Subject: Spraying drone for our hire fleet

We hire farm machinery from depots across the country, and customers keep asking for a crop-spraying drone. We want a four-rotor or similar multirotor that carries 10 L of spray, and we would take 1,500 a year. Take-off mass with a full tank must not pass 27 kg.

It should put out at least 2 L/min over a 3 m wide strip. One battery must fly one full tank and come back with a third of its charge. We already own the batteries and chargers: 44.4 V, 16 Ah hard-case packs, 160 by 86 mm and 195.5 mm high without the handle, 4.5 kg, with two leads out of the top.

Drones travel in vans, each on a 1.2 by 1.0 m pallet. One person should have it ready to fly in two minutes, without tools and in gloves.

Hirers are not gentle. They land hard, so the undercarriage should take three times the full weight on one skid. Whatever hangs low gets knocked against gates and crops. Our depots must be able to change a blade or a leg in 15 minutes with hand tools.

Between customers we rinse out everything that has held chemical, and hose down the rest. Spray residue and fertiliser get everywhere. We don't want the electronics next to the rinsing, nor chemical on the operator's boots at each refill.

We are aiming at 2,600 euros per aircraft, without battery and radio.

## Design

## What 27 kg asks of each rotor

At 27 kg, four rotors hover at 27 × 9.81 / 4 = 66 N each. Control and gusts need about twice that, so I size the structure for 150 N at any rotor. On a 538 mm arm this is 81 N m at the hinge. With 10 kg of liquid, 17 kg is left for aircraft and battery.

A landing at three times full weight on one skid is 795 N, or 400 N for each of its two legs.

## Choices that set the layout

| Question | Taken | Rejected | Why it loses |
|---|---|---|---|
| Rotors | four, 762 mm | six | two more arms and pods add about 2.9 kg to a 17 kg budget, and cost more |
| Centre of the body | tank | battery, with the tank 120 mm off centre | 11.8 N m of trim, 7 N per rotor, which changes as the tank empties |
| Tank | lifts out | filled and rinsed in place | rinsing would be done beside the electronics |
| Folding | level, arms at two heights | downward | 538 mm to the rotor hits the floor from a 457 mm hinge |
| | | level, all at one height | pod and tube need 64 mm of side offset, on each side |
| Arm lock | tapered sleeve nut | plain pin | 0.1 mm of wear across a 49 mm socket is 1.1 mm at the rotor |
| Frame | moulded halves on two rails | carbon plates with milled clamps | too much cutting and fitting for the price aim |

The rotors stand 1,264 mm apart across and 832 mm fore and aft, so neighbouring discs miss by 70 mm. The front arms lie at 408 mm and the rear ones at 457 mm. Folded, the 40 mm tubes pass 9 mm apart. The rear arms fold first.

## Carrying 81 N m through a folding joint

The arm is a 40 × 37 mm carbon tube, bonded and riveted to a moulded root. Inside the root a 32 × 1.5 mm aluminium liner carries the moment. Even taking all 81 N m alone it sees 81,000 / 1,047 mm³ = 77 MPa.

The root swings into a half-open socket. A nut on a 44 mm thread wedges the socket's tongue against the root, and its taper takes up 0.5 mm. No tool is needed.

Each socket is 49 mm high, so the moment becomes a push and a pull of about 1.65 kN. In each pair of arms an aluminium tie takes one of these forces straight across. The other goes through an aluminium brace in front and the moulded deck behind. For the ties:

- The 2 mm front tie is pulled: 1,650 N over 29 mm² beside a screw hole is 57 MPa.
- The 3 mm rear tie is pressed. With hinged ends and 186 mm free it could buckle at 660 N. Two screws cut the span to 70 mm and raise that to 4.7 kN.

Two hinges are mounted upside down, so all four share one socket, root and nut. For the moulded socket, nut and rear deck, strength and creep at 81 N m are still to be calculated.

## Motor and propeller

The motor drives directly. At 100 rpm/V it gives 0.095 N m/A. Hovering takes 2.5 N m at 3,000 rpm, or 26 A. A full pack drives 55 A, for 5.2 N m and about 140 N of lift, but at 44.4 V only 116 N, under twice the hover; what gusts need then has to be worked out. The controller is rated at 80 A. Of the two 6901 bearings the lower one takes the lift, which is a small part of its static rating of about 1.5 kN.

Air enters under the flux ring, rises through the stator carrier and leaves through windows in the bell. A vaned cap over them throws the air out and keeps spray from falling in.

The blades fold on 8 mm hardened bushes held in yoke and plate. I estimate a pull of 2.4 kN per blade at full speed. In double shear that is 2,400 / (2 × 29 mm²) = 41 MPa. On the blade's moulded eye it presses with 2,400 / (8 × 6 mm²) = 50 MPa, for which creep and fatigue must be calculated.

## Tank, battery and liquid

The tank's shoulders rest on the rails. Ramps leave 0.8 mm of play, and sprung studs hold it down. Its valve shuts when it is lifted. The seat below floats 1.3 mm, more than the tank can shift, so surge does not load it.

The tank's handle stands across it, 45 mm behind the cap. Its eye is 119 mm long under the bar and 44 mm high, for a whole gloved hand. Set lengthwise, between cap and battery, the eye would be 56 mm long and take only two gloved fingers, from which a full tank could slip.

The pump feeds two flow meters and four nozzles under the front rotors. Each stem hangs from a silicone boot that bends when knocked.

The battery drops through a funnel into a 161 × 87 mm bay behind the tank, and a moulded leaf hooks over its edge.

## Landing gear that comes apart

Legs, skids and crossbars are 18 × 1.5 mm tube, clamped in moulded fittings, so a bent leg is changed with hex keys, small spanners and, on the right side, new cable ties. Welded gear would have to be replaced whole. At 400 N, with 103 mm of side offset below the socket and no help from the crossbar, a leg sees 41,300 / 296 mm³ = 139 MPa in bending, and 5 MPa more from the push along it. 6061-T6 yields at about 275 MPa.

## Materials and processes at 1,500 a year

| Pieces | Material | Process, and what it asks |
|---|---|---|
| Frames, sockets, roots, nuts, tees, clips, blades | PA6-GF30 | injection moulded; drafted walls; large threads cut afterwards |
| Canopy, rear cover | PC-ABS | injection moulded, 2.5 mm skin |
| Tank, handle | HDPE | rotationally moulded, even 3 mm wall; handle welded on |
| Valve body, plunger, seat | acetal | turned; seat moulded |
| Rails | 6061-T6 | one extrusion, sawn and drilled |
| Legs, skids, crossbars | 6061-T6 | sawn tube |
| Ties, brace, hub plates | 6061-T6 | laser-cut flat |
| Bell, stator carrier | 6061-T6 | turned |
| Hub yoke | 6061-T6 | milled |
| Pod base, clamp | A380 | die-cast, mostly 2° draft |
| Flux ring; shaft | mild steel; stainless 420 | turned; shaft hardened and ground |
| Seals, boots | silicone | pressed |

Bought in: stators, magnets, bearings, controllers, carbon tube, pump, meters, nozzles, radars, camera, radio and positioning modules.

## Leads and hoses

Power and signal leads run inside the arms, with a coil of slack for folding. The battery's two leads run side by side through the left rail, so their fields largely cancel at the compass. The 8 mm spray hoses are clipped behind the front arms.

## Building and servicing it

Frames, rails and brace go together first, then sockets and ties, pump, landing gear, arms with finished pods, electronics and covers. Propellers, tank and battery come last. A blade comes off after both M5 bolts and the hub plate's two screws.

## Check against the brief

- **10 L:** met in volume, 10.5 L to the lip; not in weight, as the next point shows.
- **27 kg with a full tank:** missed. My weight sum is 18.9 kg dry, so 27 kg leaves 8.1 kg of liquid. A full tank would ask 71 N per rotor, 7% over the rated 66 N. The frame and arms must lose 1.9 kg, and whatever thicker legs and skids add; where they can be thinned and still carry 150 N at any rotor has to be worked out.
- **2 L/min:** to be tested; four 015 tips pass about 2.4 L/min at 3 bar. **3 m strip:** to be tested.
- **Battery for one tank:** hovering with a full tank draws about 95 A, so five minutes use at most 7.9 of 16 Ah. With a third kept, at least 2.8 Ah is left for the way out, turns and return, enough for 1.7 minutes at 95 A. To be tested in flight.
- **Your battery:** fits by the sizes you gave, with 0.5 mm each side; the spread of packs and mouldings has to be measured. Which plug do your packs carry? The model has a QS10.
- **Pallet:** to be tested; about 900 by 1,000 mm with the blades swung beside the body. They set the width and are held there only by friction, so they need a strap for the van, which the model lacks.
- **Two minutes, no tools; 15-minute repairs:** to be tested.
- **Hard landing:** to be tested, above all the moulded joints. The leg tubes see 144 MPa with both legs sharing the load; one leg alone would reach 288 MPa and yield. So legs and skids need thicker tubes, sized for a landing on a skid's end.
- **Knocks, hosing down, dripless tank change:** to be tested. The motors are open to air.
- **Spray residue and fertiliser:** not shown; coatings and seals for the motors' bearings, magnets and stators have to be chosen, and tried in both along with the PC-ABS covers.
- **Rinsing away from the electronics:** met for the tank, which lifts out; missed for pump, meters and hoses, which are flushed in place under the electronics bay. Would you accept clean water pumped through them from the tank and out at the nozzles? If not, pump, meters, hoses and nozzles must all be made to come off, and be rinsed elsewhere like the tank.
- **2,600 euros:** not costed; the parts list has to be priced at 1,500 a year. Moulded frames, shared hinges and sawn tube serve it.

Still open: four rotors cannot make up for a failed motor. The hirer must therefore keep people off the field and off a margin round it, which has to be worked out from height and speed, and the flight controller must be set to hold every flight inside the field, which isn't done yet. There is no stop button; the radio disarms the motors and pulling the battery plug isolates them. That plug sits between the rear rotors, and no other place on the body can be reached without leaning in between discs. So a guarded, latching stop button is needed in the pilot's hand, with a link of its own, that blocks all four speed controllers whatever the radio sends. This need is missed: how its receiver reaches the four controllers past the flight controller, and what they do if that link drops in flight, has to be worked out. The model below has neither this stop, nor the lighter frame and arms, nor the thicker legs and skids, nor the strap for the blades, nor, should you refuse the flushing, spray parts that come off, and must not be released without them. I estimate that a rotor rises 9 mm at 150 N, still to be measured.

design.py (build123d, millimetres) builds the pieces and their assembly, and ends with product, the parts list, where each made piece names the folder of its shop programs. Its other words: bodies: what moves as one, the first standing still; joins: how the copies of a body hold; joints: a tree, each at 0 in the pose drawn; after: joints that move first; holds_by: the pair that keeps a setting, or hand, or load; stops: copies that meet at the end of a range; followers: pushed along until they touch; springs: their two ends; cables: drawn only; order: each copy with the way it comes from, and how far; show: about six seconds of the product at work; comes_out: pulls right out; limbs: a latch, tab or flap that bends as part of its piece; carries: the load of its use; yearly: how many are made in a year; spec: the ratings, loads, sizes and flows of such a product; drives: what moves each axis; tools: tool points with their payload; balances: it walks, flies, swims or balances. Part 1 of 4:

FILE: design.py
"""Folding 10 L crop-spraying quadcopter. The nose points to -y, the aircraft's left is +x."""

from functools import cache
from math import cos, radians, sin, sqrt, tan

from build123d import *


# ---------------------------------------------------------------- sizes
WALL, SKIN, RIB, DRAFT = 3, 2.5, 2, 0.6  # frame walls, covers, ribs, draft of mouldings
PILOT_29, PILOT_39, CLEAR_3, CLEAR_4, FITTED_4 = 2.3, 3.1, 3.4, 4.5, 4.2  # holes for 2.9 and 3.9 tapping screws, M3 and M4
INSERT_D, INSERT_L = 4, 5  # M3 heat-set insert

# Arms: x runs outward from beside the pivot, +y is the side to which the arm folds
FRONT, REAR = -1, 1
ARMS = {"front left": (1, FRONT), "front right": (-1, FRONT), "rear left": (1, REAR), "rear right": (-1, REAR)}
ROTOR_X, ROTOR_Y = 632, 416
ARM_Z = {FRONT: 408, REAR: 457}  # stepped, so that the arms fold past each other
ARM_SWEEP = {FRONT: 23, REAR: 25}
ARM_L, ARM_D, ARM_BORE = 538, 40, 37
PIVOT_OFFSET, PIVOT_BORE, LUG_D = 26, 6.2, 15  # M6 pivot
SOCKET_D, SOCKET_IN, SOCKET_WEB, SOCKET_HALF, PIVOT_PAD = 48.4, -40, -11, 24.5, 0.5
CHEEK_TO, NUT_FROM, NUT_L, NUT_D, NUT_FLUTES = 38, 44, 53, 56, 24  # the gap before the cheeks lets the nut take up 0.5 on its taper
TONGUE_D, TONGUE_TIP, TONGUE_TO, THREAD_D, THREAD_PITCH, THREAD_FROM, THREAD_TO, NUT_TURNS = 49.6, 45.6, 61, 44, 2.5, 67, 81, 24
ROOT_D, ROOT_BORE, SPIGOT_L, SPIGOT_FILLET, GLUE_LINE = 37, 29, 90, 2, 0.15
LINER_D, LINER_FROM, LINER_TO = 32, 4, 146  # an aluminium tube in the root carries the arm's moment from the carbon into the socket
RIVET_AT, RIVET_D, RIVET_HOLE, RIVET_GRIP = 163, 4, 4.1, 5.5  # beyond the nut's travel, which takes it past the arm clip
TONGUE_EDGE, BED_RELIEF, BED_PLAY = 12, 1.5, 0.01  # the root stops on the tongue, and there its heel is wedged between the drafted cheeks
SOCKET_POSTS, SOCKET_POST_D, SOCKET_BULKHEAD = [(-28, 27), (-32, -27), (-3, -27), (16, -27)], 10, [(-40.6, 32.2), (-11.2, -30.8)]
# Each socket is bolted between its deck and an aluminium tie, which takes the arm's moment across to the other arm
TIE_PAD, TIE_T = [(-43, 33), (-22, 33), (22, -21), (22, -32)], {FRONT: 2, REAR: 3}
TIE_BAND = {FRONT: [(88, -206), (98, -224)], REAR: [(93, 202), (113, 209.3), (100, 217)]}  # the corner before the pad, and those after it
TIE_Z, TIE_SCREW = {FRONT: ARM_Z[FRONT] - SOCKET_HALF - TIE_T[FRONT], REAR: ARM_Z[REAR] + SOCKET_HALF}, (35, 212.5)
BRACE_PLAN, BRACE_T = [(106.5, -236), (126.5, -187), (126.5, -150), (116.3, -128), (116.3, -90), (92, -90), (80, -140), (80, -196), (62, -216)], 3
SOCKET_CHEEK = [(SOCKET_WEB - WALL, -1), (CHEEK_TO, -1), (CHEEK_TO, TONGUE_EDGE), (7, 36), (-7, 36), (SOCKET_WEB - WALL, 29)]
WING = {FRONT: [(-20, -35.5), (31, -35.5), (36, -30), (36, 26), (-34, 60)], REAR: [(-34, -35.5), (31, -35.5), (36, -30), (36, 26), (-50, 54)]}
WING_WALL = [(31, -35.5), (36, -30), (36, -25), (33, -25), (33, -29), (30, -32.5)]
WING_PAD, WING_ROOT, CROSS_WALL_Y = 2, [(-45, 30), (-45, -35.5)], 208.5  # the decks are thicker at the sockets
CLIP_REACH, CLIP_W, CLIP_T, CLIP_BARB, CLIP_FOOT_W = 50, 18, 4.2, 2.8, 33
CLIP_Y = {FRONT: -103, REAR: 97}
CLIP_FOOT = (-24, -62)
CLIP_SCREWS = [(v, w) for v in (-33, -55) for w in (-12.5, 12.5)]
HOSE_CLIP_AT, HOSE_CLIP_W, HOSE_CLIP_EAR, HOSE_CLIP_SCREW = -275, 8, 37, 31
HOSE_D, HOSE_EYE_R, HOSE_EYE_TURN = 8, 28, -25  # the hose lies behind the arm

# Frames
SIDE_X = {end: ROTOR_X - ARM_L * cos(radians(ARM_SWEEP[-end])) + PIVOT_OFFSET * (1 + sin(radians(ARM_SWEEP[-end]))) - CLIP_REACH for end in (FRONT, REAR)}
FRONT_DECK = ARM_Z[FRONT] + SOCKET_HALF + WALL  # top faces: the front sockets hang under theirs,
REAR_DECK = ARM_Z[REAR] - SOCKET_HALF  # the rear sockets stand on theirs
RAIL_X, RAIL_W, RAIL_H, RAIL_T, RAIL_FROM, RAIL_TO = 104.5, 30, 55, 2, -138, 148
RAIL_TOP = REAR_DECK - WALL
BELLY = RAIL_TOP - RAIL_H
RAIL_ROWS, RAIL_SCREW_PITCH, RAIL_SLEEVE, LARGE_WASHER = {FRONT: (-131, -113, -95), REAR: (87, 140)}, 13, (4.3, 7, 8), (4.3, 12, 1)  # sleeves keep the screws' preload off the nylon
RAIL_SCREWS = {end: [(s * RAIL_SCREW_PITCH / 2, y) for s in (-1, 1) for y in rows] for end, rows in RAIL_ROWS.items()}
RAIL_SEAT = RAIL_TOP + RAIL_SLEEVE[2]
RAIL_FLANGE, RAIL_PORT_Y, RAIL_PORT_D = 4, 118, 24  # tapped walls and cable way
FRONT_BACK, REAR_FRONT = -86, 76
FRONT_PLAN = [(0, -313), (88, -289), (SIDE_X[FRONT], -186), (SIDE_X[FRONT], FRONT_BACK)]
FRONT_RIM, RIM_KNEE, RIM_SLOPE = 444.5, -186, 21  # the rim rises toward the nose
NOSE_FACETS = [[(0, -312, 494), (88, -288, 485), (0, -310, 472)], [(0, -310, 472), (88, -286, 463), (0, -294, 400)]]
CHEEK_RECESS = [(53, -275), (112, -262), (112, -320), (53, -320)]
BAY_X, BAY_FLOOR, UNDER_BOSS = 76, 397, 391.5
BAY_PLAN = [(50, -320), (50, -250), (BAY_X, -225), (BAY_X, FRONT_BACK - WALL - 0.5)]
SIDE_ROOM = [(53, -271.5), (95.5, -262), (SIDE_X[FRONT] - WALL, -185.5), (SIDE_X[FRONT] - WALL, FRONT_BACK - WALL), (BAY_X + WALL, FRONT_BACK - WALL), (BAY_X + WALL, -226), (53, -251)]
GROMMET_HOLE, GROMMET_BORE, GROMMET_Z, GROMMET_YS, FLOOR_GROMMET = 25, 19, 416, (-188, -157), (20, -238)
SEAL_T, SEAL_SQUEEZE, SEAL_W, SEAL_LIP = 2.5, 0.6, 4.2, 2.4  # as squeezed
CANOPY_NOSE, CANOPY_CHEEK, CANOPY_HIP, CANOPY_BACK = (0, -313, 502), (88, -289, 492), (SIDE_X[FRONT], -186, 453), (SIDE_X[FRONT], -87, 453)
CANOPY_BROW, CANOPY_CORNER, CANOPY_RIDGE, CANOPY_TOP = (71, -168, 557), (71, -157, 558), (0, -193, 563), (0, -164, 569)
CANOPY_SCREWS = [(58, -285, 486), (111, -206, 457), (121, -115, 452)]  # x, y, top of the boss
REAR_PLAN = [(SIDE_X[REAR], REAR_FRONT), (SIDE_X[REAR], 218), (60, 252), (52, 276), (12, 286)]
REAR_RIM, WING_TOP, COVER_TOP, COVER_BEVEL = 479.5, 491.5, 506, 17
TAIL_RISE = [(152, BELLY), (160, 399), (215, 417), (300, 417)]
HUMP_PLAN, HUMP_TOP = [(48, 204), (48, 248), (42, 264), (0, 272)], 520
COVER_SCREWS = [(95, 99), (80, 222), (56, 186)]
COVER_BOSS = 499
WELL_X, WELL_FROM, WELL_TO, LEDGE = 80.5, 80, 167, 13  # the battery's bay
WELL_Y = (WELL_FROM + WELL_TO) / 2
WELL_FUNNEL = (4, 6)  # width and depth of the lead-in round its mouth
FLOOR_T, FLOOR_SLOT, FLOOR_PITCH = 2, (32, 8), (44, 20)
FLOOR_SCREWS = [(x, y) for x in (-73, 73) for y in (-36, 36)]
BATTERY, BATTERY_TOP, BATTERY_GRIP_Z, BATTERY_BUTTON = (160, 86), 575, 612, (114, 548)
CATCH_AT, CATCH_W, CATCH_T, CATCH_FOOT, CATCH_HOOK, CATCH_SWING = (-81, 121, COVER_TOP), 32, 3, (16, 4), 5, 4.5
CATCH_SCREWS = [(-9.5, -10), (-9.5, 10)]
INLET_Y, INLET, INLET_Z, INLET_SCREW_X, INLET_PIN, INLET_PIN_X = 189, (44, 22), (482, 514), 31, (8, 12), 9  # for a QS10 plug
INLET_FLANGE, INLET_GASKET, INLET_GASKET_T, BATTERY_PLUG_Z = 2.3, 5, 3, (507, 541)
GUIDE_L, GUIDE_H, GUIDE_SCREW_PITCH, GUIDE_PLAY, GUIDE_RIB_XS = 60, 50, 40, 0.8, (48, 62)
DETENT_W, DETENT_ROOT, DETENT_AT, DETENT_END, DETENT_D, DETENT_DEPTH, DETENT_SWING = 20, 19, -11, -17.5, 12, 2, 5

# Tank: 10 L, and 10.5 L to the neck's lip
TANK_WALL, TANK_R, TANK_BOTTOM, TANK_HALF, TANK_FRONT, TANK_BACK, TANK_BEVEL = 3, 6, 215, 83, -77, 74, 13
TRUNK_BACK, TANK_SHOULDER = 73, 127
TANK_LIP, TANK_DECK, TANK_CROWN, TANK_CREST, TANK_TAIL = (0, -163, 572), (0, -161, 581), (0, -47, 609), (0, -15, 609), (0, TANK_BACK, 585)
TANK_BROW, TANK_CHIN, TANK_HIP, TANK_HAUNCH, TANK_PEAK = (73, -156, 562), (130, -89, 460), (135, -70, 476), (129, 63, 482), (60, -18, 606)
PANEL, PANEL_DEPTH, PANEL_BEVEL = [(-29, 94), (10, 20), (200, 7), (200, 136), (40, 136)], 4, 65  # sunk panel, in the plane of each flank
GROOVE, GROOVE_TOP = [(36, -78), (26, -38)], 453
NECK_AT, NECK_TILT, NECK_D, NECK_MOUTH, NECK_L, NECK_PITCH = (0, -99, 596), 14, 100, 90, 39, 6
CAP_D, CAP_H, CAP_GASKET_T, CAP_PLAY, CAP_LUG_W, NECK_THREAD_FROM, NECK_THREAD_H = 117, 27, 2, 0.6, 14, 23, 2
CAP_BORE = NECK_D + 2 * (NECK_THREAD_H + CAP_PLAY)
HANDLE = [(42.5, 560), (56, 605), (77, 675)]  # half of the loop, which stands across the tank: below its sole, at its sole, on top
HANDLE_W, HANDLE_BAR, HANDLE_R, HANDLE_AT = 22, 13, 20, 0.3  # its place between the tank's crest and tail, clear of the cap
FOOT_W, FOOT_H, FOOT_INSET = 38, 32, 5
DRAIN_Y, DRAIN_D = -8, 20
VALVE_Y, VALVE_THREAD, VALVE_PITCH, VALVE_SPIGOT, VALVE_LIFT = -61, 20, 1.5, 18, 6
VALVE_HOLE, VALVE_FLANGE, VALVE_HEX, VALVE_GASKET = 25, (34, 4.5), (30, 5), (20, 26, 1.8)
VALVE_RING_Z, VALVE_SEAT_Z, VALVE_END, VALVE_TOP, PLUNGER_END, SPRING_SPAN = (-22, -28), -7, -33, 11, -26.5, (4, 22)
SEAT_D, SEAT_FLANGE, SEAT_EAR, SEAT_BARB, SEAT_BORE = 24.5, 30, 13, 27, (6.2, 6.6)
SEAT_SCREW_X, SEAT_SLEEVE, SEAT_FLOAT = 20, (3.2, 6, 4), 1.3  # the seat floats further than the tank can shift
SEAT_TOP = FRONT_DECK + SEAT_SLEEVE[2] - 0.3

# Landing gear: a leg's z runs up it from the skid's axis
GEAR_D, GEAR_T, TEE_D, COLLAR_D, SLIT, EAR_HALF = 18, 1.5, 24, 26, 1.2, 4
SKID_X, SKID_Z, SKID_Y, SKID_L, SLEEVE_L, SLEEVE_BORE = 226, 16, 5, 600, 150, 17
LEG_Y, LEG_SPLAY, LEG_FROM, LEG_SHORT = {FRONT: -112, REAR: 122}, 19, 12, 9
LEG_TOP = (BELLY - SKID_Z) / cos(radians(LEG_SPLAY))
LEG_TOP_X = SKID_X - LEG_TOP * sin(radians(LEG_SPLAY))
LEG_SOCKET_L, LEG_FLANGE, LEG_CLAMP, LEG_PIN_Z = 62, (34, 50, 4.5), (18.5, -54), -24
LEG_SCREWS = [(dx, dy) for dx in (-9, 9) for dy in (-19, 19)]
TEE_HALF, TEE_H, TEE_EAR = 17, 44, (16, 38)
CROSS_Z, CROSS_SOCKET, CROSS_SHORT, CROSS_EAR = 142, 44, 17, (-34, 17)
CROSS_X = SKID_X - (CROSS_Z - SKID_Z) * tan(radians(LEG_SPLAY))
BRACKET_W, BRACKET_T, BRACKET_TOP, BRACKET_BOTTOM, BRACKET_LEG = 70, 2, 40, -26, 28  # about the crossbar's axis
SADDLE_X, SADDLE_W, SADDLE_SCREW = 27, 12, 15
RADAR, RADAR_Z, GROUND_RADAR, GROUND_RADAR_Y = (72, 28, 86), 19, (84, 60, 18), -3
GROUND_SCREWS = [(x, y) for x in (-14, 14) for y in (6, 21)]

# Motor pod: z from the arm's axis, x outward
POD_D, POD_TOP, POD_DECK, POD_BOTTOM, POD_COVER_H, CAST_DRAFT = 88, 12, 3, -14, 7, 2
TUBE_END, CLAMP_END, CLAMP_HALF, CLAMP_GAP, CLAMP_FLANGE, CLAMP_EAR, CLAMP_BOSS = -48, -100, 30, 0.15, 4, 7, 10
CLAMP_SCREWS = [(x, y) for x in (-93, -82) for y in (-25.2, 25.2)]
POD_PIN_X, POD_PIN_Z, POD_PIN = -75, -25.5, (4, 8)  # an ISO 2338 dowel keeps the motor upright on its tube
LOOM_D, LOOM_Z, SIGNAL_D, SIGNAL_ASIDE, LOOM_PLUG = 8, -5, 1.5, 6.5, (2, 7)  # the plug's flange and shank
COIL_FROM, COIL_TO, COIL_R, COIL_TURNS = -376, -66, 13.5, 3.75  # the leads lie coiled in the tube: 90 mm of slack for the fold's 52
SPEED_CONTROLLER, CONTROLLER_EAR_Y, CONTROLLER_EAR_Z = (52, 42, 17), 26, (0, 2)
POD_SCREW_R, CARRIER_SCREW_R, CARRIER_SINK, LAMP_LEAD = 35.5, 19.5, 0.5, (-35, 7)
BEARING_BORE, BEARING_D, BEARING_W, BEARING_RACE, BEARING_ZS, PRELOAD_GAP = 12, 24, 6, 15.8, (12, 31), 0.6  # 6901
STATOR_D, STATOR_BORE, STATOR_Z, STATOR_H, SLOTS, POLES, AIR_GAP = 81, 55, 17, 20, 36, 42, 0.3
CARRIER_D, CARRIER_HUB, STATOR_SEAT_L, LIP_D, RING_BORE, RING_Z, RING_LAND = 46, 30, 12, 21.5, 85, 14.5, 5
# Cooling air enters under the flux ring, rises through carrier and winding, and is flung out of the bell's windows by the fan
AIR_HOLE_D, AIR_HOLE_R, AIR_HOLE_SPREAD, WINDOW_D, WINDOW_R, VANES = 10, 20.5, 17, 11, 30, 12
BELL_UNDER, BELL_RIM, BELL_DECK, BELL_TOP, BELL_BOSS, BELL_BORE, SHAFT_HEAD, SHAFT_END = 40, 42.5, 43.5, 48.5, 46, 15, (18, 2), 9.4
HUB_SCREWS, PLATE_SCREW_X = [(x, y) for x in (-10, 10) for y in (-16.5, 16.5)], 15
YOKE_W, YOKE_EAR, YOKE_T, YOKE_BLOCK, HUB_PLATE_T = 24, 3, 8.5, 22, 3
ROTOR_TURN, BLADE_SWING = (90, 90, 87.5, 92.5), 105.5  # each hub, from its arm
PROP_D, BLADE_PIVOT, BLADE_ROOT_D, BLADE_ROOT_T = 762, 39, 28, 6
BUSH_D, BUSH_L, WASHER_T = 8, 14, 0.8  # the bush takes the blade's pull in double shear
DISC, DISC_T, DISC_FREE, DISC_FITTED = (8.2, 16), 0.4, 0.9, 0.65  # two DIN 2093 C 16 in series press each blade with 130 N
YOKE_H, YOKE_BORE, YOKE_TAP = YOKE_T + BLADE_ROOT_T + 2 * (WASHER_T + DISC_FITTED), SHAFT_HEAD[0] + 0.1, 11
BUSH_Z = YOKE_H + HUB_PLATE_T - BUSH_L
BLADE_Z = BELL_TOP + YOKE_T + WASHER_T + BLADE_ROOT_T / 2
BLADE_HEEL, BLADE_LAND = -13.6, 0.9  # blunt edges
# From the pivot, leading edge y and z, chord, pitch angle, thickness. The blade is coned, so that its pull balances its lift
BLADE_ROWS = [(7, 11.5, 0, 23, 0, 5.2), (20, 13, 0.3, 27, 3, 5.6), (36, 14, 3.5, 34, 11, 5.8), (56, 16, 7.5, 49, 18, 5.5), (82, 18, 10.5, 61, 20, 5), (120, 18, 11.5, 61, 18, 4.5), (170, 17, 11, 55, 14.5, 4),
              (225, 14, 10, 47, 11.5, 3.4), (280, 11, 9, 38, 9.5, 2.8), (320, 8, 8, 29, 8, 2.2), (PROP_D / 2 - BLADE_PIVOT, 2, 7, 17, 7, 1.6)]

# Nozzle stem, in the pod's coordinates
ADAPTER_Z, ADAPTER_D, ADAPTER_T, ADAPTER_SCREW_R, ADAPTER_L = POD_BOTTOM - POD_COVER_H, 40, 7, 15, 28
STEM_D, STEM_T, STEM_FROM, STEM_TO, BOOT_D, BOOT_BORE, BOOT_END = 16, 1, -55, -165, 22, 15, -79
BOOT_SCREW_ZS = (-40, -67)
FORK_TOP, FORK_REACH, FORK_HALF, FORK_SWEEP, FORK_SCREW = -136, 94, 8, 10, (-15, -142)
FORK = [(10, -165), (98, -200), (102, -206), (102, -225), (86, -225), (86, -210), (36, -189), (32, -192), (10, -185)]
FORK_RECESS = [(84.6, -198), (90, -200), (90, -231), (84.6, -231)]
NOZZLE_Z, NOZZLE_INLET, NOZZLE_SHANK, NOZZLE_SCREW_Z, NOZZLE_CAP_Z, NOZZLE_TIP = -225, 13.5, 10, 6, -264, -289
NOZZLE_Y = FORK_REACH * tan(radians(FORK_SWEEP))
STEM_TEE_AT, PUSH_IN_REACH, PUSH_IN_NECK, PUSH_IN_LUG = (0, 20, -171), 19, 30, -10

# Electrics and pump
BOARD, BOARD_AT = (124, 114, 2), (0, -155, 404)
BOARD_SCREWS = [(x, y) for x in (-32, 32) for y in (-51, 51)]
SOCKET_ROW_X, SOCKET_YS = 49, (20, 48, -48)  # front motor, rear motor, auxiliary
BOARD_TERMINALS, TERMINAL_H = [(46, 5), (46, -9)], 6  # plus and minus lie side by side, so that their fields cancel at the compass
BOARD_SOCKETS = [(s * SOCKET_ROW_X, y) for y in SOCKET_YS for s in (1, -1)]
XT60, XT60_PITCH, TERMINAL_PITCH = (16, 8.2, 15), 7.2, 4.44
LID, CONTROLLER, POWER_MODULE = (76, 114, 15), (70, 46, 18), (53, 34, 14)
CONTROLLER_Y, POWER_MODULE_Y = -176, -129
SIGNAL_PLUG, SIGNAL_PLUG_IN = (8, 4, 9), 5
PLATE_Z, PLATE_T, PLATE_PLAN = 450, 2, [(73, -268), (92, -214), (92, -203)]
PLATE_SCREWS = [(66, -260), (84, -210)]
MODULE_X, MODULE_Y, MODULE, PUCK = 47, -232, (30, 44, 13), (54, 16)
PUMP_AT, PUMP_AXIS_Z, PUMP_PORT, HUNG_FOOT = (-20, -165, UNDER_BOSS), -27, 38, 4
PUMP_SCREWS = [(x, y) for x in (30, 84) for y in (-33, 33)]
PUMP_TEE_Y, SUCTION_HOSE, BARB_D, HOSE_LAP = -70, (9, 12), 9.6, 12
SEAT_Z, SEAT_TURN, SUCTION_BEND = PUMP_AT[2] + PUMP_AXIS_Z, 24, 90  # the seat's outlet is level with the pump's inlet and turned toward it, so that the hose makes one easy bend
METER_L, METER_D, METER_GAP, METER_SCREW = 40, 22, 3, (6, 20)
METER_ATS = [(PUMP_AT[0] + s * (PUSH_IN_REACH + METER_GAP + METER_L / 2), PUMP_AT[1] + PUMP_TEE_Y, PUMP_AT[2] + PUMP_AXIS_Z) for s in (1, -1)]
METER_SCREWS = [(x + s * METER_SCREW[0], y + METER_SCREW[1]) for x, y, _ in METER_ATS for s in (1, -1)]
RADAR_LEAD, TIE_ZS = 3, (190, 270)

# Fittings outside
CAMERA_AT, CAMERA, CAMERA_TILT, LAMP_X, CAMERA_SCREW_X = (0, -267, 372), (96, 30, 28), 12, 33, 20
ANTENNA_AT, POST_D, POST_FOOT, POST_H, POST_EAR, ANTENNA_TOP = (3, 6), 15, 4, 43, 15, 541


# ---------------------------------------------------------------- sketches and features
CUT, KEEP = Mode.SUBTRACT, Mode.INTERSECT
UP, DOWN = (0, 0, 1), (0, 0, -1)
ON_BASE = (Align.CENTER, Align.CENTER, Align.MIN)


def outline(points, plane=Plane.XY):
    return plane * Face(Wire.make_polygon([(u, v, 0) for u, v in points]))


def mirrored(half):
    """A plan from its half on +x."""
    return [*half, *[(-x, y) for x, y in half[::-1] if x]]


def rectangle(x0, y0, x1, y1):
    return [(x0, y0), (x1, y0), (x1, y1), (x0, y1)]


def around(radius, count, start=45):
    return [(radius * cos(radians(start + 360 * k / count)), radius * sin(radians(start + 360 * k / count))) for k in range(count)]


def inset(points, by):
    """The polygon with each side moved inward."""
    sides = list(zip(points, [*points[1:], points[0]]))
    hand = 1 if sum(a[0] * b[1] - b[0] * a[1] for a, b in sides) > 0 else -1
    inward = [Vector(a[1] - b[1], b[0] - a[0]).normalized() * hand for a, b in sides]
    moved = [Vector(p) + (m + n) * (by / (1 + m.dot(n))) for p, m, n in zip(points, [inward[-1], *inward], inward)]
    return [(p.X, p.Y) for p in moved]


def prism(points, z0, z1, draft=DRAFT, plane=Plane.XY):
    """The polygon at z0, extruded to z1; it narrows by the draft, or widens if that is negative."""
    far = inset(points, abs(z1 - z0) * tan(radians(draft)))
    return Solid.make_loft([outline(p, plane.offset(z)).outer_wire() for p, z in ((points, z0), (far, z1))], ruled=True)


def parted(points, half, plane=Plane.XY):
    """The polygon extruded both ways from a parting plane, with draft."""
    return prism(points, 0, half, plane=plane) + prism(points, 0, -half, plane=plane)


def block(x0, y0, z0, x1, y1, z1):
    return Solid.make_box(abs(x1 - x0), abs(y1 - y0), abs(z1 - z0), Plane((min(x0, x1), min(y0, y1), min(z0, z1))))


def rod(a, b, d, far_d=None):
    way = Vector(b) - Vector(a)
    plane = Plane(a, z_dir=way)
    return Solid.make_cone(d / 2, far_d / 2, way.length, plane) if far_d else Solid.make_cylinder(d / 2, way.length, plane)


def peg(x, y, z0, z1, d, draft=0):
    """An upright boss or hole of diameter d at z0."""
    return rod((x, y, z0), (x, y, z1), d, draft and d - 2 * abs(z1 - z0) * tan(radians(draft)))


def strip(a, b, width=RIB):
    """The plan of a rib from a to b."""
    n = Vector(a[1] - b[1], b[0] - a[0]).normalized() * width / 2
    return [(p[0] + s * n.X, p[1] + s * n.Y) for p, s in ((a, 1), (a, -1), (b, -1), (b, 1))]


def both_sides(*solids):
    return [*solids, *[s.mirror(Plane.YZ) for s in solids]]


def across(a, b):
    """The facet through two points that runs along x."""
    return [a, b, (a[0] + 10, a[1], a[2])]


def upright(a, b):
    return [(*a, 0), (*b, 0), (*a, 10)]


def level(z):
    return across((0, 0, z), (0, 10, z))


def faceted(facets, inside, by=0.0):
    """The convex body round a point, bounded by facets (three corners each) and their mirror images, each moved inward."""
    body = block(-400, -400, 100, 400, 400, 800)
    for a, b, c in ([Vector(p) for p in facet] for facet in facets):
        normal = (b - a).cross(c - a).normalized()
        normal *= 1 if normal.dot(a - Vector(inside)) > 0 else -1
        at = a - normal * by
        for s in (1, -1) if abs(normal.X) > 1e-6 else (1,):
            body = body.split(Plane((s * at.X, at.Y, at.Z), z_dir=(s * normal.X, normal.Y, normal.Z)), Keep.BOTTOM)
    return body


def rounded(facets, inside, by, radius):
    """The same with all edges rounded."""
    return faceted(facets, inside, by + radius).offset_3d(None, radius)


def section(profile):
    """The half section (r, z) of a round piece."""
    return outline(profile, Plane.XZ)


def hole(at, along, d, depth, **more):
    """A hole that is drilled after moulding, casting or sawing."""
    return {"at": list(Vector(at)), "along": list(Vector(along)), "d": d, "depth": depth, **more}


def tapped(at, along, d, deep):
    return hole(at, along, {3: 2.5, 4: 3.3}[d], deep + 1.5, tap=d, tap_depth=deep)


def bores(holes):
    ends = lambda h, depth: (h["at"], Vector(h["at"]) + Vector(h["along"]) * depth)
    return [*[rod(*ends(h, h["depth"]), h.get("ream", h["d"])) for h in holes], *[rod(*ends(h, h["tap_depth"]), h["tap"]) for h in holes if "tap" in h],
            *[rod(ends(h, h["depth"])[1], ends(h, h["depth"] + 0.27 * h["d"])[1], h["d"], 0.1 * h["d"]) for h in holes], *[rod(*ends(h, (h["countersink"] - h["d"]) / 2), h["countersink"], h["d"]) for h in holes if "countersink" in h]]


def facing(at, way=UP):
    """The place of a screw or nut: its bearing face at a point, its head toward way."""
    return Location(Plane(at, z_dir=way))


def point(place, *at):
    return (place * Pos(*at)).position


def heading(place, way=UP):
    return point(place, *way) - place.position


def pod_place(side, end):
    return Location(Plane((side * ROTOR_X, end * ROTOR_Y, ARM_Z[end]), x_dir=(side * cos(radians(ARM_SWEEP[end])), end * sin(radians(ARM_SWEEP[end])), 0), z_dir=UP))


def arm_place(side, end):
    """Two of the four hinges lie upside down, so that all share their pieces."""
    return pod_place(side, end) * Pos(-ARM_L, 0, 0) * Rot(0 if side != end else 180, 0, 0)


def on_arm(end, points):
    """Points about a left hinge, in the body's plan."""
    return [tuple(point(arm_place(1, end), x, y, 0))[:2] for x, y in points]


NECK = Pos(NECK_AT) * Rot(NECK_TILT, 0, 0)


# ---------------------------------------------------------------- frames and covers
def rim_height(y):
    return FRONT_RIM + max(RIM_KNEE - y, 0) * tan(radians(RIM_SLOPE))


def above_rim(lift=0.0):
    line = [(y, rim_height(y) + lift) for y in (-420, RIM_KNEE, 20)]
    return prism([*line, (20, 700), (-420, 700)], -300, 300, 0, Plane.YZ)


def nose(by=0.0):
    return faceted(NOSE_FACETS, (0, 0, FRONT_DECK), by)


def clip_place(side, end):
    """A clip's x points outward and its -y to its foot; it grips the arm from the other end."""
    return Location(Plane((side * (SIDE_X[end] + CLIP_REACH), CLIP_Y[end], ARM_Z[-end]), x_dir=(side, 0, 0), z_dir=(0, side * end, 0)))


def clip_pilots(end):
    return [hole(point(clip_place(s, end), -CLIP_REACH, v, w), (-s, 0, 0), PILOT_29, 8) for s in (1, -1) for v, w in CLIP_SCREWS]


def rail_seats(end, parting):
    """A boss round each rail screw, as high as its sleeve."""
    return [peg(x, y, parting, z, RAIL_SLEEVE[1] + 4.6, DRAFT) for x, y in rail_screws(end) for z in (RAIL_TOP, RAIL_SEAT) if z != parting]


def rail_screws(end):
    return mirrored([(RAIL_X + dx, y) for dx, y in RAIL_SCREWS[end]])


def insert_hole(x, y, z, floor):
    """The seat of a heat-set insert, and the drafted core below it."""
    seat = z - INSERT_L - 1
    return peg(x, y, z, seat, INSERT_D) + peg(x, y, seat, floor, INSERT_D, DRAFT)


def fin(profile, x, parting, width=SKIN):
    """A rib of outline (y, z) that thins away from the parting."""
    plan = strip((x, -400), (x, 400), width)
    return prism(profile, x - width, x + width, 0, Plane.YZ) & parted(plan, 70, Plane.XY.offset(parting))


POST_AT = on_arm(FRONT, [ANTENNA_AT])[0]
POST_SCREWS = on_arm(FRONT, [(ANTENNA_AT[0] + POST_EAR, ANTENNA_AT[1]), (ANTENNA_AT[0], ANTENNA_AT[1] - POST_EAR)])
POST_Z, AERIAL_LEAD_Z = FRONT_DECK + WING_PAD, FRONT_DECK + 8.5
FRONT_FRAME_HOLES = [*clip_pilots(FRONT), *[hole((s * (BAY_X + 4), y, GROMMET_Z), (-s, 0, 0), GROMMET_HOLE, 6) for s in (1, -1) for y in GROMMET_YS],
                     *[hole((s * (SIDE_X[FRONT] - 3), POST_AT[1], AERIAL_LEAD_Z), (-s, 0, 0), 3, 9) for s in (1, -1)]]


def make_front_frame(drilled=True):
    ceiling, floor_top, side = FRONT_DECK - WALL, BAY_FLOOR + WALL, SIDE_X[FRONT]
    plan, rail_in, rail_out = mirrored(FRONT_PLAN), RAIL_X - RAIL_W / 2 - 0.1, RAIL_X + RAIL_W / 2 + 0.1
    pump = [(PUMP_AT[0] + x, PUMP_AT[1] + y) for x, y in PUMP_SCREWS]
    hung = [*pump, *mirrored([(CAMERA_SCREW_X, CAMERA_AT[1])])]
    board = [(x, BOARD_AT[1] + y) for x, y in BOARD_SCREWS]
    guide, wall = TANK_FRONT - GUIDE_PLAY, FRONT_BACK - 1.5
    ramp = [(wall, BAY_FLOOR + 1), (guide - 0.4, BAY_FLOOR + 1), (guide, FRONT_DECK), (FRONT_BACK + 2, FRONT_RIM + 5), (FRONT_BACK + 0.7, FRONT_RIM + 5), (FRONT_BACK + 0.5, FRONT_RIM - 1), (wall, FRONT_RIM - 1)]
    bracket = [(wall, BAY_FLOOR + 1), (VALVE_Y - 4, FRONT_DECK - 12), (VALVE_Y - 4, FRONT_DECK), (wall, FRONT_DECK)]
    with BuildPart() as frame:
        add([prism(plan, FRONT_DECK, BELLY), prism(plan, FRONT_DECK, 500)])
        add(nose(), mode=KEEP)
        add([above_rim(), *both_sides(prism(CHEEK_RECESS, ceiling, BELLY - 1, -DRAFT))], mode=CUT)
        # Electronics bay from above; rooms for pump, sockets and rails from below
        add([prism(inset(plan, WALL + 0.3), FRONT_DECK, 510, -DRAFT) & nose(WALL), prism(mirrored(BAY_PLAN), FRONT_DECK, floor_top) & nose(WALL)], mode=CUT)
        add([prism(mirrored([*BAY_PLAN[:3], (BAY_X, 0)]), BELLY, BAY_FLOOR), *both_sides(prism(SIDE_ROOM, ceiling, BELLY - 1, -DRAFT))], mode=CUT)
        # Wings over the hinge sockets
        add(both_sides(prism(on_arm(FRONT, [(-30, -32.5), (30, -32.5), (30, 55), (-38, 55)]), ceiling, BELLY - 1, -DRAFT)), mode=CUT)
        add(both_sides(prism(on_arm(FRONT, WING[FRONT]), FRONT_DECK, ceiling), prism(on_arm(FRONT, [(-49.7, -35.5), *WING_WALL, (-51, -32.5)]), FRONT_DECK, BELLY)))
        add(both_sides(prism(on_arm(FRONT, [*WING[FRONT][1:], *WING_ROOT]), FRONT_DECK, POST_Z) & block(0, -300, 0, side + CLIP_REACH - 10, 0, 600)))  # the folded rear arm lies beside this pad
        # Rail seats
        add(both_sides(*[prism(strip((BAY_X + 1, y), (side - 2, y), WALL), ceiling, BELLY) for y in (-125, -135)]))
        add(both_sides(prism(rectangle(rail_in, RAIL_FROM - 2, rail_out, FRONT_BACK + 2), RAIL_TOP, BELLY - 1, -DRAFT)), mode=CUT)
        add(rail_seats(FRONT, FRONT_DECK))
        add(both_sides(*[prism(strip((side - 6, CLIP_Y[FRONT] + w), (side - 2, CLIP_Y[FRONT] + w), 6.5), ceiling, BAY_FLOOR) for _, w in CLIP_SCREWS[:2]]))
        add(both_sides(prism(rectangle(BAY_X + 1, RAIL_FROM - 4.5, rail_in + RAIL_FLANGE + 0.7, RAIL_FROM - 1.5), ceiling, BELLY)))  # keeps the leads off the rail's edge
        # Ribs under the floor; the tie's way through the walls
        add([prism(strip((-BAY_X - 1, y), (BAY_X + 1, y)), BAY_FLOOR, UNDER_BOSS + 1) for y in (-112, -150, -185, -214)])
        add(both_sides(*[prism(strip((x, -214), (x, FRONT_BACK - 2)), BAY_FLOOR, UNDER_BOSS + 1) for x in (26, 52)]))
        add(both_sides(prism(rectangle(BAY_X - 8, TIE_BAND[FRONT][1][1] - 4, RAIL_X, TIE_BAND[FRONT][0][1] + 1.5), ARM_Z[FRONT] - SOCKET_HALF, BELLY - 1, -DRAFT)), mode=CUT)
        # Ramps that lead the tank in and take its surge, and brackets for the valve's seat
        add(both_sides(*[fin(ramp, x, FRONT_DECK) for x in GUIDE_RIB_XS], fin(bracket, SEAT_SCREW_X, FRONT_DECK, WALL), peg(SEAT_SCREW_X, VALVE_Y, FRONT_DECK, FRONT_DECK - 14, 12, 1)))
        # Bosses
        add([*[peg(x, y, BAY_FLOOR, UNDER_BOSS, 8.5, 1) for x, y in hung], *[peg(x, y, floor_top, floor_top + 3, 8, 1) for x, y in hung], *[peg(x, y, floor_top, BOARD_AT[2], 7, 1) for x, y in board],
             *[peg(x, y, BAY_FLOOR, BAY_FLOOR - 4.2, 6.4, 1) for x, y in board], *[peg(x, y, FRONT_DECK, PLATE_Z, 7, 1) for x, y in mirrored(PLATE_SCREWS)]])
        add(both_sides(*[peg(x, y, z, FRONT_DECK - 1, 7.5, -DRAFT) & nose(1) for x, y, z in CANOPY_SCREWS]))
        add([peg(x, y, BAY_FLOOR, TIE_Z[FRONT] + TIE_T[FRONT], 7, 1) for x, y in METER_SCREWS])
        # Moulded holes
        add([*[peg(x, y, UNDER_BOSS, floor_top + 1.2, PILOT_39) for x, y in hung], *[peg(x, y, BOARD_AT[2], BAY_FLOOR - 2.7, PILOT_29) for x, y in board],
             *[peg(x, y, PLATE_Z, FRONT_DECK + 2, PILOT_29) for x, y in mirrored(PLATE_SCREWS)], peg(*FLOOR_GROMMET, BAY_FLOOR, floor_top, GROMMET_HOLE),
             *[peg(x, y, RAIL_TOP, RAIL_SEAT, RAIL_SLEEVE[1] + 0.1) for x, y in rail_screws(FRONT)], *[peg(x, y, TIE_Z[FRONT], BAY_FLOOR - 1, PILOT_29) for x, y in METER_SCREWS],
             *both_sides(peg(SEAT_SCREW_X, VALVE_Y, FRONT_DECK, FRONT_DECK - 14, INSERT_D), *[peg(x, y, ceiling, POST_Z, CLEAR_4) for x, y in on_arm(FRONT, SOCKET_POSTS)],
                         peg(*on_arm(FRONT, [(0, PIVOT_OFFSET)])[0], ceiling, POST_Z, LUG_D + 0.3), *[peg(x, y, ceiling, POST_Z, INSERT_D) for x, y in POST_SCREWS],
                         *[insert_hole(x, y, z, max(z - 24, FRONT_DECK)) for x, y, z in CANOPY_SCREWS], *[peg(x, y + 1.2, ceiling, z - 26, 3.4, DRAFT) for x, y, z in CANOPY_SCREWS[:1]])], mode=CUT)
        if drilled:
            add(bores(FRONT_FRAME_HOLES), mode=CUT)
    return frame.part


def tie(end, small_holes):
    near, *far = TIE_BAND[end]
    with BuildPart() as plate:
        with BuildSketch() as plan:
            Polygon(*mirrored([near, *on_arm(end, TIE_PAD), *far])[::end], align=None)
            fillet(plan.vertices(), 2)
            with Locations(*mirrored(on_arm(end, SOCKET_POSTS))):
                Circle(FITTED_4 / 2, mode=CUT)
            with Locations(*small_holes):
                Circle(CLEAR_3 / 2, mode=CUT)
        extrude(amount=TIE_T[end])
    return plate.part


def make_front_tie():
    return tie(FRONT, METER_SCREWS)


def make_rear_tie():
    return tie(REAR, mirrored([TIE_SCREW]))


def make_front_brace():
    """Lies on the deck, and joins the front sockets to each other and to the rails."""
    with BuildPart() as brace:
        with BuildSketch() as plan:
            Polygon(*mirrored(BRACE_PLAN), align=None)
            fillet(plan.vertices(), 4)
            with Locations(*mirrored(on_arm(FRONT, SOCKET_POSTS[:2]))):
                Circle(FITTED_4 / 2, mode=CUT)
            with Locations(*rail_screws(FRONT)):
                Circle(CLEAR_4 / 2, mode=CUT)
            with Locations(*mirrored([CANOPY_SCREWS[1][:2], PLATE_SCREWS[1]])):
                Circle(4.4, mode=CUT)
        extrude(amount=BRACE_T)
    return brace.part


@cache
def canopy_skin(by):
    roof = [[CANOPY_NOSE, CANOPY_CHEEK, CANOPY_BROW], [CANOPY_RIDGE, CANOPY_TOP, CANOPY_CORNER], [CANOPY_CHEEK, CANOPY_HIP, CANOPY_CORNER], [CANOPY_HIP, CANOPY_BACK, CANOPY_CORNER], across(CANOPY_CORNER, CANOPY_BACK)]
    return faceted(roof, (0, -200, 480), by) & prism(inset(mirrored(FRONT_PLAN), by), FRONT_DECK, 580)


def make_canopy():
    with BuildPart() as canopy:
        add(canopy_skin(0))
        add([canopy_skin(SKIN)], mode=CUT)
        add(above_rim(SEAL_T), mode=KEEP)
        add(both_sides(*[peg(x, y, z, z + 40, 10, -1) & canopy_skin(1) for x, y, z in CANOPY_SCREWS]))  # screw wells
        add(both_sides(*[peg(x, y, z + 2, z + 45, 6.2, -1) for x, y, z in CANOPY_SCREWS], *[peg(x, y, z, z + 2, CLEAR_3) for x, y, z in CANOPY_SCREWS]), mode=CUT)
    return canopy.part


def make_canopy_seal():
    edge = inset(mirrored(FRONT_PLAN), 0.6)
    with BuildPart() as seal:
        add(prism(edge, FRONT_DECK, 510, 0) & above_rim())
        add(prism(inset(edge, WALL - 0.1), FRONT_DECK, 510, 0) & above_rim(-SEAL_LIP) & block(-200, -250, 0, 200, 0, 600))  # the lip that locates it
        add([prism(inset(edge, SEAL_W), FRONT_DECK, 510, 0), above_rim(SEAL_T + SEAL_SQUEEZE)], mode=CUT)
    return seal.part


WELL_PLAN = rectangle(-WELL_X, WELL_FROM, WELL_X, WELL_TO)
HORSESHOE = mirrored([(WELL_X + 1.2, WELL_TO + 1.2), (WELL_X + 1.2, REAR_FRONT), *REAR_PLAN])  # the rear frame round the battery
REAR_FRAME_HOLES = clip_pilots(REAR)
REAR_PAD = [(86, RAIL_TO + 2), (121, RAIL_TO + 2), (121, 140), (164, 140), (164, 240), (86, 240)]  # clear of the rail and of the folded front arm
CATCH_BOSSES, INLET_SCREWS = [(CATCH_AT[0] + x, CATCH_AT[1] + y) for x, y in CATCH_SCREWS], mirrored([(INLET_SCREW_X, INLET_Y)])
FITTING_BOSSES = [*[(x, y, COVER_BOSS) for x, y in [*CATCH_BOSSES, *INLET_SCREWS]], *[(x, y, TIE_Z[REAR]) for x, y in mirrored([TIE_SCREW])]]
REAR_BOSSES = [*[(x, y, COVER_BOSS) for x, y in mirrored(COVER_SCREWS)], *FITTING_BOSSES]


def make_rear_frame(drilled=True):
    plan, room, side, ledge_top = mirrored(REAR_PLAN), inset(HORSESHOE, WALL + 0.2), SIDE_X[REAR], BELLY + WALL
    guide, wall = TRUNK_BACK + GUIDE_PLAY, REAR_FRONT + 1.5
    ramp = [(wall, BELLY + 4), (guide + 0.6, BELLY + 4), (guide, RAIL_TOP), (REAR_FRONT, REAR_DECK + 1), (REAR_FRONT + 0.8, REAR_DECK + 1), (wall, RAIL_TOP)]
    lead_in = [(REAR_FRONT + 0.5, REAR_DECK + 1), (WELL_FROM, REAR_DECK + 1), (WELL_FROM, REAR_DECK - 6)]
    with BuildPart() as frame:
        add([prism(plan, RAIL_TOP, BELLY), prism(plan, RAIL_TOP, REAR_RIM)])
        add([prism(room, REAR_DECK, REAR_RIM + 1, -DRAFT), prism(room, RAIL_TOP, BELLY - 1, -DRAFT)], mode=CUT)
        # Battery bay, with a ledge for its floor and a low front wall
        add([prism(WELL_PLAN, ledge_top, REAR_RIM + 1, -DRAFT), prism(inset(WELL_PLAN, LEDGE), BELLY, ledge_top)], mode=CUT)
        add(prism(rectangle(2 - WELL_X, REAR_FRONT - 2, WELL_X - 2, WELL_FROM + 2), REAR_DECK, REAR_RIM + 1, -DRAFT), mode=CUT)
        add(prism(lead_in, -WELL_X - 0.5, WELL_X + 0.5, 0, Plane.YZ), mode=CUT)
        add(both_sides(*[fin(ramp, x, RAIL_TOP) for x in GUIDE_RIB_XS]))  # guide the tank
        # Wings under the hinge sockets; a wall across takes the arms' moment from one to the other
        add(both_sides(prism(on_arm(REAR, rectangle(-44, -32.5, 30, 33)), REAR_DECK, REAR_RIM + 1, -DRAFT)), mode=CUT)
        add(both_sides(prism(on_arm(REAR, WING[REAR]), RAIL_TOP, REAR_DECK), prism(on_arm(REAR, [(-29, -35.5), *WING_WALL, (-29, -32.5)]), RAIL_TOP, REAR_RIM)))
        add(prism(strip((-105, CROSS_WALL_Y), (105, CROSS_WALL_Y), 3.4), REAR_DECK, TIE_Z[REAR]))
        add(both_sides(prism(on_arm(REAR, [*WING[REAR][1:], *WING_ROOT]), RAIL_TOP, RAIL_TOP - WING_PAD) & prism(REAR_PAD, RAIL_TOP, BELLY)))
        # Rail seats and ribs
        add(both_sides(prism(rectangle(RAIL_X - RAIL_W / 2 - 0.1, REAR_FRONT - 2, side - WALL - 0.2, REAR_FRONT + 6), RAIL_TOP, BELLY - 1, -DRAFT)), mode=CUT)
        add(both_sides(prism(strip((WELL_X + 2, RAIL_TO + 1.7), (side - 2, RAIL_TO + 1.7), WALL), RAIL_TOP, BELLY),
                       *[prism(strip((x, WELL_TO + 2), (x, y), 2.4), RAIL_TOP, RAIL_TOP - 24) for x, y in ((18, 283), (50, 275), (76, 241), (95.5, 230))]))
        add([prism(strip((-x, y), (x, y), 2.4), RAIL_TOP, RAIL_TOP - 24) for x, y in ((side - 2, 181), (side - 2, CROSS_WALL_Y), (75, 241))])
        add(both_sides(peg(RAIL_X, RAIL_PORT_Y, RAIL_TOP, RAIL_TOP - RAIL_FLANGE - 1, RAIL_PORT_D - 0.4, 1)))  # bushes the rail's port
        add(both_sides(*[prism(strip((side - 6, CLIP_Y[REAR] + w), (side - 2, CLIP_Y[REAR] + w), 6.5), REAR_DECK, REAR_RIM - 12) for _, w in CLIP_SCREWS[:2]]))
        add([*rail_seats(REAR, RAIL_TOP), *[peg(x, y, z, REAR_DECK, 8, -DRAFT) for x, y, z in REAR_BOSSES]])
        # The tail rises behind the rails
        add(prism([*TAIL_RISE, (300, 300), (TAIL_RISE[0][0], 300)], -200, 200, 0, Plane.YZ) - prism(inset(WELL_PLAN, -1.4 - WALL), RAIL_TOP, BELLY - 1), mode=CUT)
        add([peg(x, WELL_Y + y, BELLY, BELLY - 5, 7, 1) for x, y in FLOOR_SCREWS])
        # Moulded holes; the tall bosses are cored from below
        add([*[peg(x, WELL_Y + y, BELLY - 5, ledge_top, PILOT_29) for x, y in FLOOR_SCREWS],
             *[peg(x, y, RAIL_TOP, RAIL_SEAT, RAIL_SLEEVE[1] + 0.1) for x, y in rail_screws(REAR)],
             *[insert_hole(x, y, z, z - 24) for x, y, z in REAR_BOSSES], *[peg(x, y, RAIL_TOP, z - 27, 4.8, DRAFT) for x, y, z in REAR_BOSSES],
             *both_sides(*[peg(x, y, RAIL_TOP - WING_PAD, REAR_DECK, CLEAR_4) for x, y in on_arm(REAR, SOCKET_POSTS)],
                         peg(*on_arm(REAR, [(0, PIVOT_OFFSET)])[0], RAIL_TOP - WING_PAD, REAR_DECK, LUG_D + 0.3), peg(RAIL_X, RAIL_PORT_Y, RAIL_TOP, REAR_DECK, RAIL_PORT_D - 3.5), peg(RAIL_X, RAIL_PORT_Y, RAIL_TOP, RAIL_TOP - 9, RAIL_PORT_D - 3.5, -1))], mode=CUT)
        if drilled:
            add(bores(REAR_FRAME_HOLES), mode=CUT)
    return frame.part


@cache
def cover_skin(by):
    base, plan = REAR_RIM + SEAL_T - bool(by), mirrored(REAR_PLAN)
    top = inset(plan, COVER_BEVEL)
    bevels = [[(*plan[k], WING_TOP + 2), (*plan[k + 1], WING_TOP + 2), (*top[k], COVER_TOP)] for k in range(2)]
    horseshoe = prism(inset(HORSESHOE, by), base, COVER_TOP - by, 1)
    tail = prism(inset(mirrored([(56, 230), *REAR_PLAN[2:]]), by), base, WING_TOP + 6 - by, 1)
    wings = both_sides(prism(inset(on_arm(REAR, [*WING[REAR], (-60, 30)]), by), base, WING_TOP - by, 1) - prism(inset(plan, SKIN - by), WING_TOP, base - 1, 1))
    hump = prism(inset(mirrored(HUMP_PLAN), by - 3), WING_TOP - 3, HUMP_TOP - by, 14)
    (wide, deep), mouth = WELL_FUNNEL, inset(rectangle(-WELL_X, 0, WELL_X, WELL_TO), -1.2 * (1 + by))
    funnel = Solid.make_loft([outline(p, Plane.XY.offset(z)).outer_wire() for p, z in ((mouth, COVER_TOP - deep), (inset(mouth, -wide), COVER_TOP))], ruled=True)
    return ((horseshoe & faceted(bevels, (0, 150, 450), by)) - funnel).fuse(tail, hump, *wings)


def over_tie(by):
    """The step by which seal and cover climb over each end of the rear tie."""
    top, back, front = SOCKET_HALF + TIE_T[REAR] + by, TIE_PAD[-1][1] - by, TIE_PAD[0][1] + by
    return both_sides(arm_place(1, REAR) * prism([(back - 0.5, -18), (back, -top), (front, -top), (front + 0.5, -18)], -52, 0, 0, Plane.YZ) & prism(rectangle(RAIL_X, 100, SIDE_X[REAR] + 0.5, 240), REAR_DECK, COVER_TOP))


def make_rear_cover():
    with BuildPart() as cover:
        add(cover_skin(0))
        add([cover_skin(SKIN), *over_tie(SEAL_T)], mode=CUT)
        add([*[peg(x, y, COVER_BOSS, COVER_TOP - 1, 10, -1) for x, y in mirrored(COVER_SCREWS)], *[peg(x, y, COVER_BOSS, COVER_TOP - 1, 8, -1) for x, y in CATCH_BOSSES]])
        add([*[peg(x, y, COVER_BOSS + 2, COVER_TOP, 6.2, -1) for x, y in mirrored(COVER_SCREWS)], *[peg(x, y, COVER_BOSS, COVER_TOP, CLEAR_3) for x, y in [*mirrored(COVER_SCREWS), *CATCH_BOSSES]]], mode=CUT)
        add(both_sides(peg(*on_arm(REAR, [(0, PIVOT_OFFSET)])[0], WING_TOP - SKIN, WING_TOP, 11.5)), mode=CUT)  # over the pivot bolts
        with Locations((0, INLET_Y, COVER_TOP)):
            Box(INLET[0] + 1, INLET[1] + 1, 2 * SKIN, mode=CUT)  # battery socket
    return cover.part


def make_rear_seal():
    thick = SEAL_T + SEAL_SQUEEZE
    with BuildPart() as seal:
        add([prism(HORSESHOE, REAR_RIM, REAR_RIM + thick, 0), *over_tie(thick)])
        add(prism(inset(HORSESHOE, 0.5), REAR_RIM, COVER_TOP, 0), mode=KEEP)
        add(prism(inset(HORSESHOE, WALL - 0.2), REAR_RIM, REAR_RIM - SEAL_LIP, 0) & block(-88, 0, 0, 88, 300, COVER_TOP))  # the lip that locates it
        add([prism(inset(HORSESHOE, SEAL_W), REAR_DECK, COVER_TOP, 0), *over_tie(0)], mode=CUT)
    return seal.part


RAIL_Z = BELLY + RAIL_H / 2

RAIL_OUTSIDE = mirrored([(RAIL_W / 2 - 1, -RAIL_H / 2), (RAIL_W / 2, 1 - RAIL_H / 2), (RAIL_W / 2, RAIL_H / 2 - 1), (RAIL_W / 2 - 1, RAIL_H / 2)])
RAIL_INSIDE = mirrored([(RAIL_W / 2 - wall, s * z) for s in (-1, 1) for wall, z in ((RAIL_FLANGE, 3.5), (RAIL_T, 6.5), (RAIL_T, RAIL_H / 2 - RAIL_FLANGE - 1), (RAIL_T + 1, RAIL_H / 2 - RAIL_FLANGE))[::s]])
RAIL_HOLES = [*[tapped((dx, y, RAIL_H / 2), DOWN, 4, RAIL_FLANGE + 1.5) for end in (FRONT, REAR) for dx, y in RAIL_SCREWS[end]], hole((0, RAIL_PORT_Y, RAIL_H / 2), DOWN, RAIL_PORT_D, 10),
              *[tapped((dx, y + dy, -RAIL_H / 2), UP, 4, RAIL_FLANGE + 1.5) for y in LEG_Y.values() for dx, dy in LEG_SCREWS],
              *[tapped((s * RAIL_W / 2, end * GUIDE_SCREW_PITCH / 2, 0), (-s, 0, 0), 3, RAIL_FLANGE + 1.5) for s in (1, -1) for end in (FRONT, REAR)]]


def make_rail():
    with BuildPart() as rail:
        with BuildSketch(Plane.XZ.offset(-RAIL_TO)):
            add(outline(RAIL_OUTSIDE))
            add(outline(RAIL_INSIDE), mode=CUT)
        extrude(amount=RAIL_TO - RAIL_FROM)
        add(bores(RAIL_HOLES), mode=CUT)
    return rail.part


GUIDE_GAP = RAIL_X - RAIL_W / 2 - TANK_HALF
DETENT_UNDER = [(DETENT_ROOT, 0), (DETENT_END, 3.5)]


def detent_core():
    return peg(0, DETENT_AT, 0, GUIDE_GAP - 0.5, DETENT_D - 2, 15)


def make_tank_guide():
    """Its ramped ribs lead the tank in; the stud on its sprung tongue drops into a furrow in the tank's flank and holds it down."""
    high = GUIDE_GAP - GUIDE_PLAY
    ramp = [(-GUIDE_H / 2 + 1, 1), (GUIDE_H / 2 - 1, 1), (GUIDE_H / 2 - 1, SKIN + 0.5), (GUIDE_H / 2 - 12, high), (-GUIDE_H / 2 + 2, high)]
    tongue = [(DETENT_ROOT + 2, 0), *DETENT_UNDER, (DETENT_END + 0.1, high - 0.2), (DETENT_AT + DETENT_D / 2, high - 0.2), (DETENT_ROOT + 2, SKIN)]
    stud = GUIDE_GAP + DETENT_DEPTH
    with BuildPart() as guide:
        with BuildSketch():
            RectangleRounded(GUIDE_L, GUIDE_H, 4)
            add(outline(rectangle(-DETENT_W / 2 - 1.5, DETENT_END - 1.5, DETENT_W / 2 + 1.5, DETENT_ROOT)), mode=CUT)
            with GridLocations(GUIDE_SCREW_PITCH, 0, 2, 1):
                Circle(CLEAR_3 / 2, mode=CUT)
        extrude(amount=SKIN)
        add([prism(ramp, x - 1.2, x + 1.2, 0, Plane.YZ) for x in (-26, -14, 14, 26)])
        add([prism(tongue, -DETENT_W / 2, DETENT_W / 2, 0, Plane.YZ), peg(0, DETENT_AT, high - 0.4, stud, DETENT_D, 45)])
        add(detent_core(), mode=CUT)
    return guide.part


def make_battery_floor():
    with BuildPart() as floor:
        with BuildSketch():
            RectangleRounded(*BATTERY, 3)
            with GridLocations(*FLOOR_PITCH, 3, 3):
                SlotOverall(*FLOOR_SLOT, mode=CUT)
            with Locations(*FLOOR_SCREWS):
                Circle(CLEAR_3 / 2, mode=CUT)
        extrude(amount=FLOOR_T)
    return floor.part


def clip_foot_x(v):
    """The frame's drafted wall under a clip's foot."""
    return -CLIP_REACH + (v + ARM_Z[REAR] - FRONT_DECK) * tan(radians(DRAFT))


CLIP_FACE = WALL - CLIP_REACH
CLIP_HOLES = [hole((CLIP_FACE, v, w), (-1, 0, 0), CLEAR_3, 5) for v, w in CLIP_SCREWS]


def make_arm_clip(drilled=True):
    """The free jaw wraps 30 degrees past the tube's crown."""
    top, bottom = CLIP_FOOT
    half, r = CLIP_W / 2, ARM_D / 2 + 0.1
    wrap = sqrt(r**2 - (r - CLIP_BARB) ** 2)
    brace = [(CLIP_FACE - 2.3, top - 2), (-22, 7), (0, 0), (-9, -21), (-28, -30), (CLIP_FACE - 2.3, bottom + 3)]
    with BuildPart() as clip:
        add([peg(0, 0, 0, s * half, ARM_D + 2 * CLIP_T, DRAFT) for s in (1, -1)])
        add(parted(brace, half))
        add([prism(inset(brace, 2.4), s * half, s * 1.3, 1) - peg(0, 0, 0, s * half, ARM_D + 2 * CLIP_T - 0.4, 1) for s in (1, -1)], mode=CUT)
        add(parted([(clip_foot_x(top), top), (CLIP_FACE, top), (CLIP_FACE, bottom), (clip_foot_x(bottom), bottom)], CLIP_FOOT_W / 2))
        add([*[peg(0, 0, 0, s * half, ARM_D + 0.1, -DRAFT) for s in (1, -1)], *[prism(rectangle(0, -r, 9, 0), 0, s * half, -DRAFT) for s in (1, -1)]], mode=CUT)
        for s, x, throat in ((1, wrap, r - CLIP_BARB), (-1, 6, r)):  # each jaw ends in a lead-in lip
            add(block(x + 1, 0, -half, 30, s * 30, half), mode=CUT)
            add(parted([(x, s * throat), (x + 2, s * throat), (x + 13, s * (throat + 3.6)), (x + 12.5, s * (throat + 6)), (x - 3, s * (r + 2.4))], half))
        if drilled:
            add(bores(CLIP_HOLES), mode=CUT)
    return clip.part


POST_HOLES = [hole(Vector(x, y, AERIAL_LEAD_Z - POST_Z), Vector(-x, -y, 0).normalized(), 4, 6) for turn in (180 + ARM_SWEEP[FRONT], 90 - ARM_SWEEP[FRONT]) for x, y in around(POST_D / 2 + 1, 1, turn)]


def make_antenna_post(drilled=True):
    ears = [(POST_EAR, 0), (0, -POST_EAR)]
    with BuildPart() as post:
        with BuildSketch():
            Circle(11)
            for ear in ears:
                SlotCenterPoint((ear[0] / 2, ear[1] / 2), ear, 11)
            with Locations(*ears):
                Circle(CLEAR_3 / 2, mode=CUT)
        extrude(amount=POST_FOOT)
        add(peg(0, 0, POST_FOOT, POST_H, POST_D, DRAFT))
        add([peg(0, 0, POST_H - 8, 0, 9, -DRAFT), peg(0, 0, POST_H - 8, POST_H, 9)], mode=CUT)
        if drilled:
            add(bores(POST_HOLES), mode=CUT)
    return post.part


# ---------------------------------------------------------------- tank
TRUNK_PLAN = [(0, TANK_FRONT), (TANK_HALF - TANK_BEVEL, TANK_FRONT), (TANK_HALF, TANK_FRONT + TANK_BEVEL), (TANK_HALF, TRUNK_BACK - TANK_BEVEL), (TANK_HALF - TANK_BEVEL, TRUNK_BACK), (0, TRUNK_BACK)]
FURROW = Plane((TANK_HALF, 0, RAIL_Z + DETENT_AT + 1.5), x_dir=heading(NECK, (0, 1, 0)), z_dir=(1, 0, 0))  # for the detents


def tank_groove(by):
    mouth, back = GROOVE
    return rounded([upright(mouth, back), upright(back, (0, back[1])), upright((0, -130), (10, -130)), level(GROOVE_TOP), level(150)], (0, -60, 300), -by, 4 + by)
